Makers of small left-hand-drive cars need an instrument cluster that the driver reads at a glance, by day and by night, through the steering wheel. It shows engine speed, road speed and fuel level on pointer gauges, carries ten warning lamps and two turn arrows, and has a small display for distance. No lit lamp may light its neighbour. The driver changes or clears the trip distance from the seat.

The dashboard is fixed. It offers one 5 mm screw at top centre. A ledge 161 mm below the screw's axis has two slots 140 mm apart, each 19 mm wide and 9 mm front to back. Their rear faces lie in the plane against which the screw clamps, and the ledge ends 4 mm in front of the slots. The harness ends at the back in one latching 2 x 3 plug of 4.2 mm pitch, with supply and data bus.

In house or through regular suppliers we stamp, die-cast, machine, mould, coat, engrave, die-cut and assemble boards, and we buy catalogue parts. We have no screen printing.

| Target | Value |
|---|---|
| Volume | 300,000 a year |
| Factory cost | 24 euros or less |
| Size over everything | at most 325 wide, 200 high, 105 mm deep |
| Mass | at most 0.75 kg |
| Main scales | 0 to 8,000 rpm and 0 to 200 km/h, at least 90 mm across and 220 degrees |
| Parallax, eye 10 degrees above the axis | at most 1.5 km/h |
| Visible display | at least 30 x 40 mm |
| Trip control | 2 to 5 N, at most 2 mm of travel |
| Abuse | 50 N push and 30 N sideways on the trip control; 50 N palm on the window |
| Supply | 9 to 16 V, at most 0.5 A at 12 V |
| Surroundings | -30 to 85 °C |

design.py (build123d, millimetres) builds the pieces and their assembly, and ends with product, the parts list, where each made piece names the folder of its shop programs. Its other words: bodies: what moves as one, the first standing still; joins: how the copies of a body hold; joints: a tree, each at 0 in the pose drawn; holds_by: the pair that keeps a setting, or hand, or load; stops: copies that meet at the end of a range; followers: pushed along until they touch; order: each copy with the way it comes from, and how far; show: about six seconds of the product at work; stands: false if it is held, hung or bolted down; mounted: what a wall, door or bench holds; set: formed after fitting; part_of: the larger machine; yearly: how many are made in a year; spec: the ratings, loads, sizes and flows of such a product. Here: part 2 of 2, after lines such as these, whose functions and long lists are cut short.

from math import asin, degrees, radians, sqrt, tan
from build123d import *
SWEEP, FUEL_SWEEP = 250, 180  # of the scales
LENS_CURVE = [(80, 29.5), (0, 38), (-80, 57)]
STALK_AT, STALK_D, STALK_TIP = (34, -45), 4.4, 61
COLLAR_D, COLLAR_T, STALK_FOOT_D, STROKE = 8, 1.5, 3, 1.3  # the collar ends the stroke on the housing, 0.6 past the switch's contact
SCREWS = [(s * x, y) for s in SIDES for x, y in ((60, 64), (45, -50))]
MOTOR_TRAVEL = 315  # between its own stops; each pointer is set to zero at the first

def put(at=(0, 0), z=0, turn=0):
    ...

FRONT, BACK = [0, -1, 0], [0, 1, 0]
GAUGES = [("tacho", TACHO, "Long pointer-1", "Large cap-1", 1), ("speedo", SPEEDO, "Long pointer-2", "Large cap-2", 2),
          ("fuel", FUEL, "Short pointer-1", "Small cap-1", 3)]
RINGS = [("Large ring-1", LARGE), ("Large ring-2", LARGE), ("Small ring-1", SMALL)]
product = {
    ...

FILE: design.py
    "joins": [["Mask-1", "Light housing-1", "snap"], ["Lens-1", "Mask-1", "snap"], ["Rear cover-1", "Light housing-1", "snap"],
              *[[name, "Mask-1", "stake"] for name, _ in RINGS], ["Display gasket-1", "Display-1", "glue"],
              *[[name, "Board-1", "solder"] for name in ("Motor-1", "Motor-2", "Motor-3", "Switch-1", "Display-1")],
              *[pair for *_, hand, hub_cap, n in GAUGES
                for pair in ([hand, f"Motor shaft-{n}", "press"], [hub_cap, hand, "snap"])]],

    # The motors' coils and gears hold the readings; the controller uses only each scale's sweep of their travel.
    "joints": [*[{"name": name, "type": "hinge", "on": "frame", "moves": name, "at": list(put(hub).position), "axis": BACK, "range": [0, MOTOR_TRAVEL],
                  "holds_by": [f"Motor-{n}", f"Motor shaft-{n}"]} for name, hub, _, _, n in GAUGES],
               *[{"name": name, "type": "slide", "on": "frame", "moves": body, "at": list(put(STALK_AT).position), "axis": BACK, "range": [0, STROKE]}
                 for name, body in (("reset", "stalk"), ("contact", "plunger"))]],
    # The dome inside the switch, pressed in by SWITCH_PRELOAD, returns the stalk and holds its collar against the mask.
    "followers": [{"joint": "contact", "between": ["Switch plunger-1", "Stalk-1"], "toward": -1}],
    "stops": [{"joint": "reset", "at": 0, "between": ["Stalk-1", "Mask-1"]}, {"joint": "reset", "at": STROKE, "between": ["Stalk-1", "Light housing-1"]}],
    "order": [
        {"put": ["Light housing-1"]},
        {"group": "electronics", "steps": [
            {"put": ["Board-1"]},
            {"put": ["Switch-1", "Switch plunger-1"], "from": FRONT, "travel": 20},
            *[{"put": [f"Motor-{n}", f"Motor shaft-{n}"], "from": BACK, "travel": 20} for n in (1, 2, 3)],
            *[{"put": [name], "from": FRONT, "travel": 20} for name in ("Display holder-1", "Light guide-1", "Diffuser-1", "Display-1", "Display gasket-1")]]},
        {"put": ["@electronics"], "from": BACK, "travel": 40},
        {"put": ["Rear cover-1"], "from": BACK, "travel": 30},
        {"put": ["Dial-1"], "from": FRONT, "travel": 20},
        *[step for name, _, hand, hub_cap, _ in GAUGES for step in (
            {"group": f"{name} hand", "steps": [{"put": [hand]}, {"put": [hub_cap], "from": FRONT, "travel": 15}]},
            {"put": [f"@{name} hand"], "from": FRONT, "travel": 25})],
        {"group": "front", "steps": [
            {"put": ["Mask-1"]},
            *[{"put": [name], "from": [0, -1, tan(radians(size[2]))], "travel": 50} for name, size in RINGS],
            {"put": ["Stalk-1"], "from": BACK, "travel": 80}]},
        {"put": ["@front"], "from": FRONT, "travel": 80},
        {"put": [f"Screw-{n + 1}" for n in range(len(SCREWS))], "from": BACK, "travel": 35},
        {"put": ["Lens-1"], "from": FRONT, "travel": 60},
    ],
    "show": [{"light": True, "seconds": 0.5},
             {"move": {"tacho": SWEEP, "speedo": SWEEP, "fuel": FUEL_SWEEP}, "seconds": 1.5},
             {"move": {"tacho": 28, "speedo": 0, "fuel": 135}, "seconds": 1.2},
             {"move": {"tacho": 110, "speedo": 125}, "seconds": 1.8},
             {"move": {"reset": STROKE}, "seconds": 0.5}, {"move": {"reset": 0}, "seconds": 0.5}],
    # The housing's two feet plug into the dashboard, and one dashboard screw clamps the mask's tab on the housing's.
    "stands": False, "mounted": ["Light housing-1"], "part_of": "car dashboard",
    "spec": {"volts": 12, "watts": 5.5, "size": [292, 91, 180],
             "work": [{"drive": "reset", "by": "finger", "out": "contact", "travel": STROKE, "newtons": 2.5}],
             # a finger's full push on the stalk, a knock across its tip, a hand that wipes the lens
             "loads": [{"joint": "reset", "newtons": 50},
                       {"on": "Stalk-1", "newtons": 30, "way": [1, 0, 0], "at": list(put(STALK_AT, STALK_TIP).position)},
                       {"on": "Lens-1", "newtons": 50, "way": BACK, "at": list(put(z=LENS_CURVE[1][1]).position)}]},
}
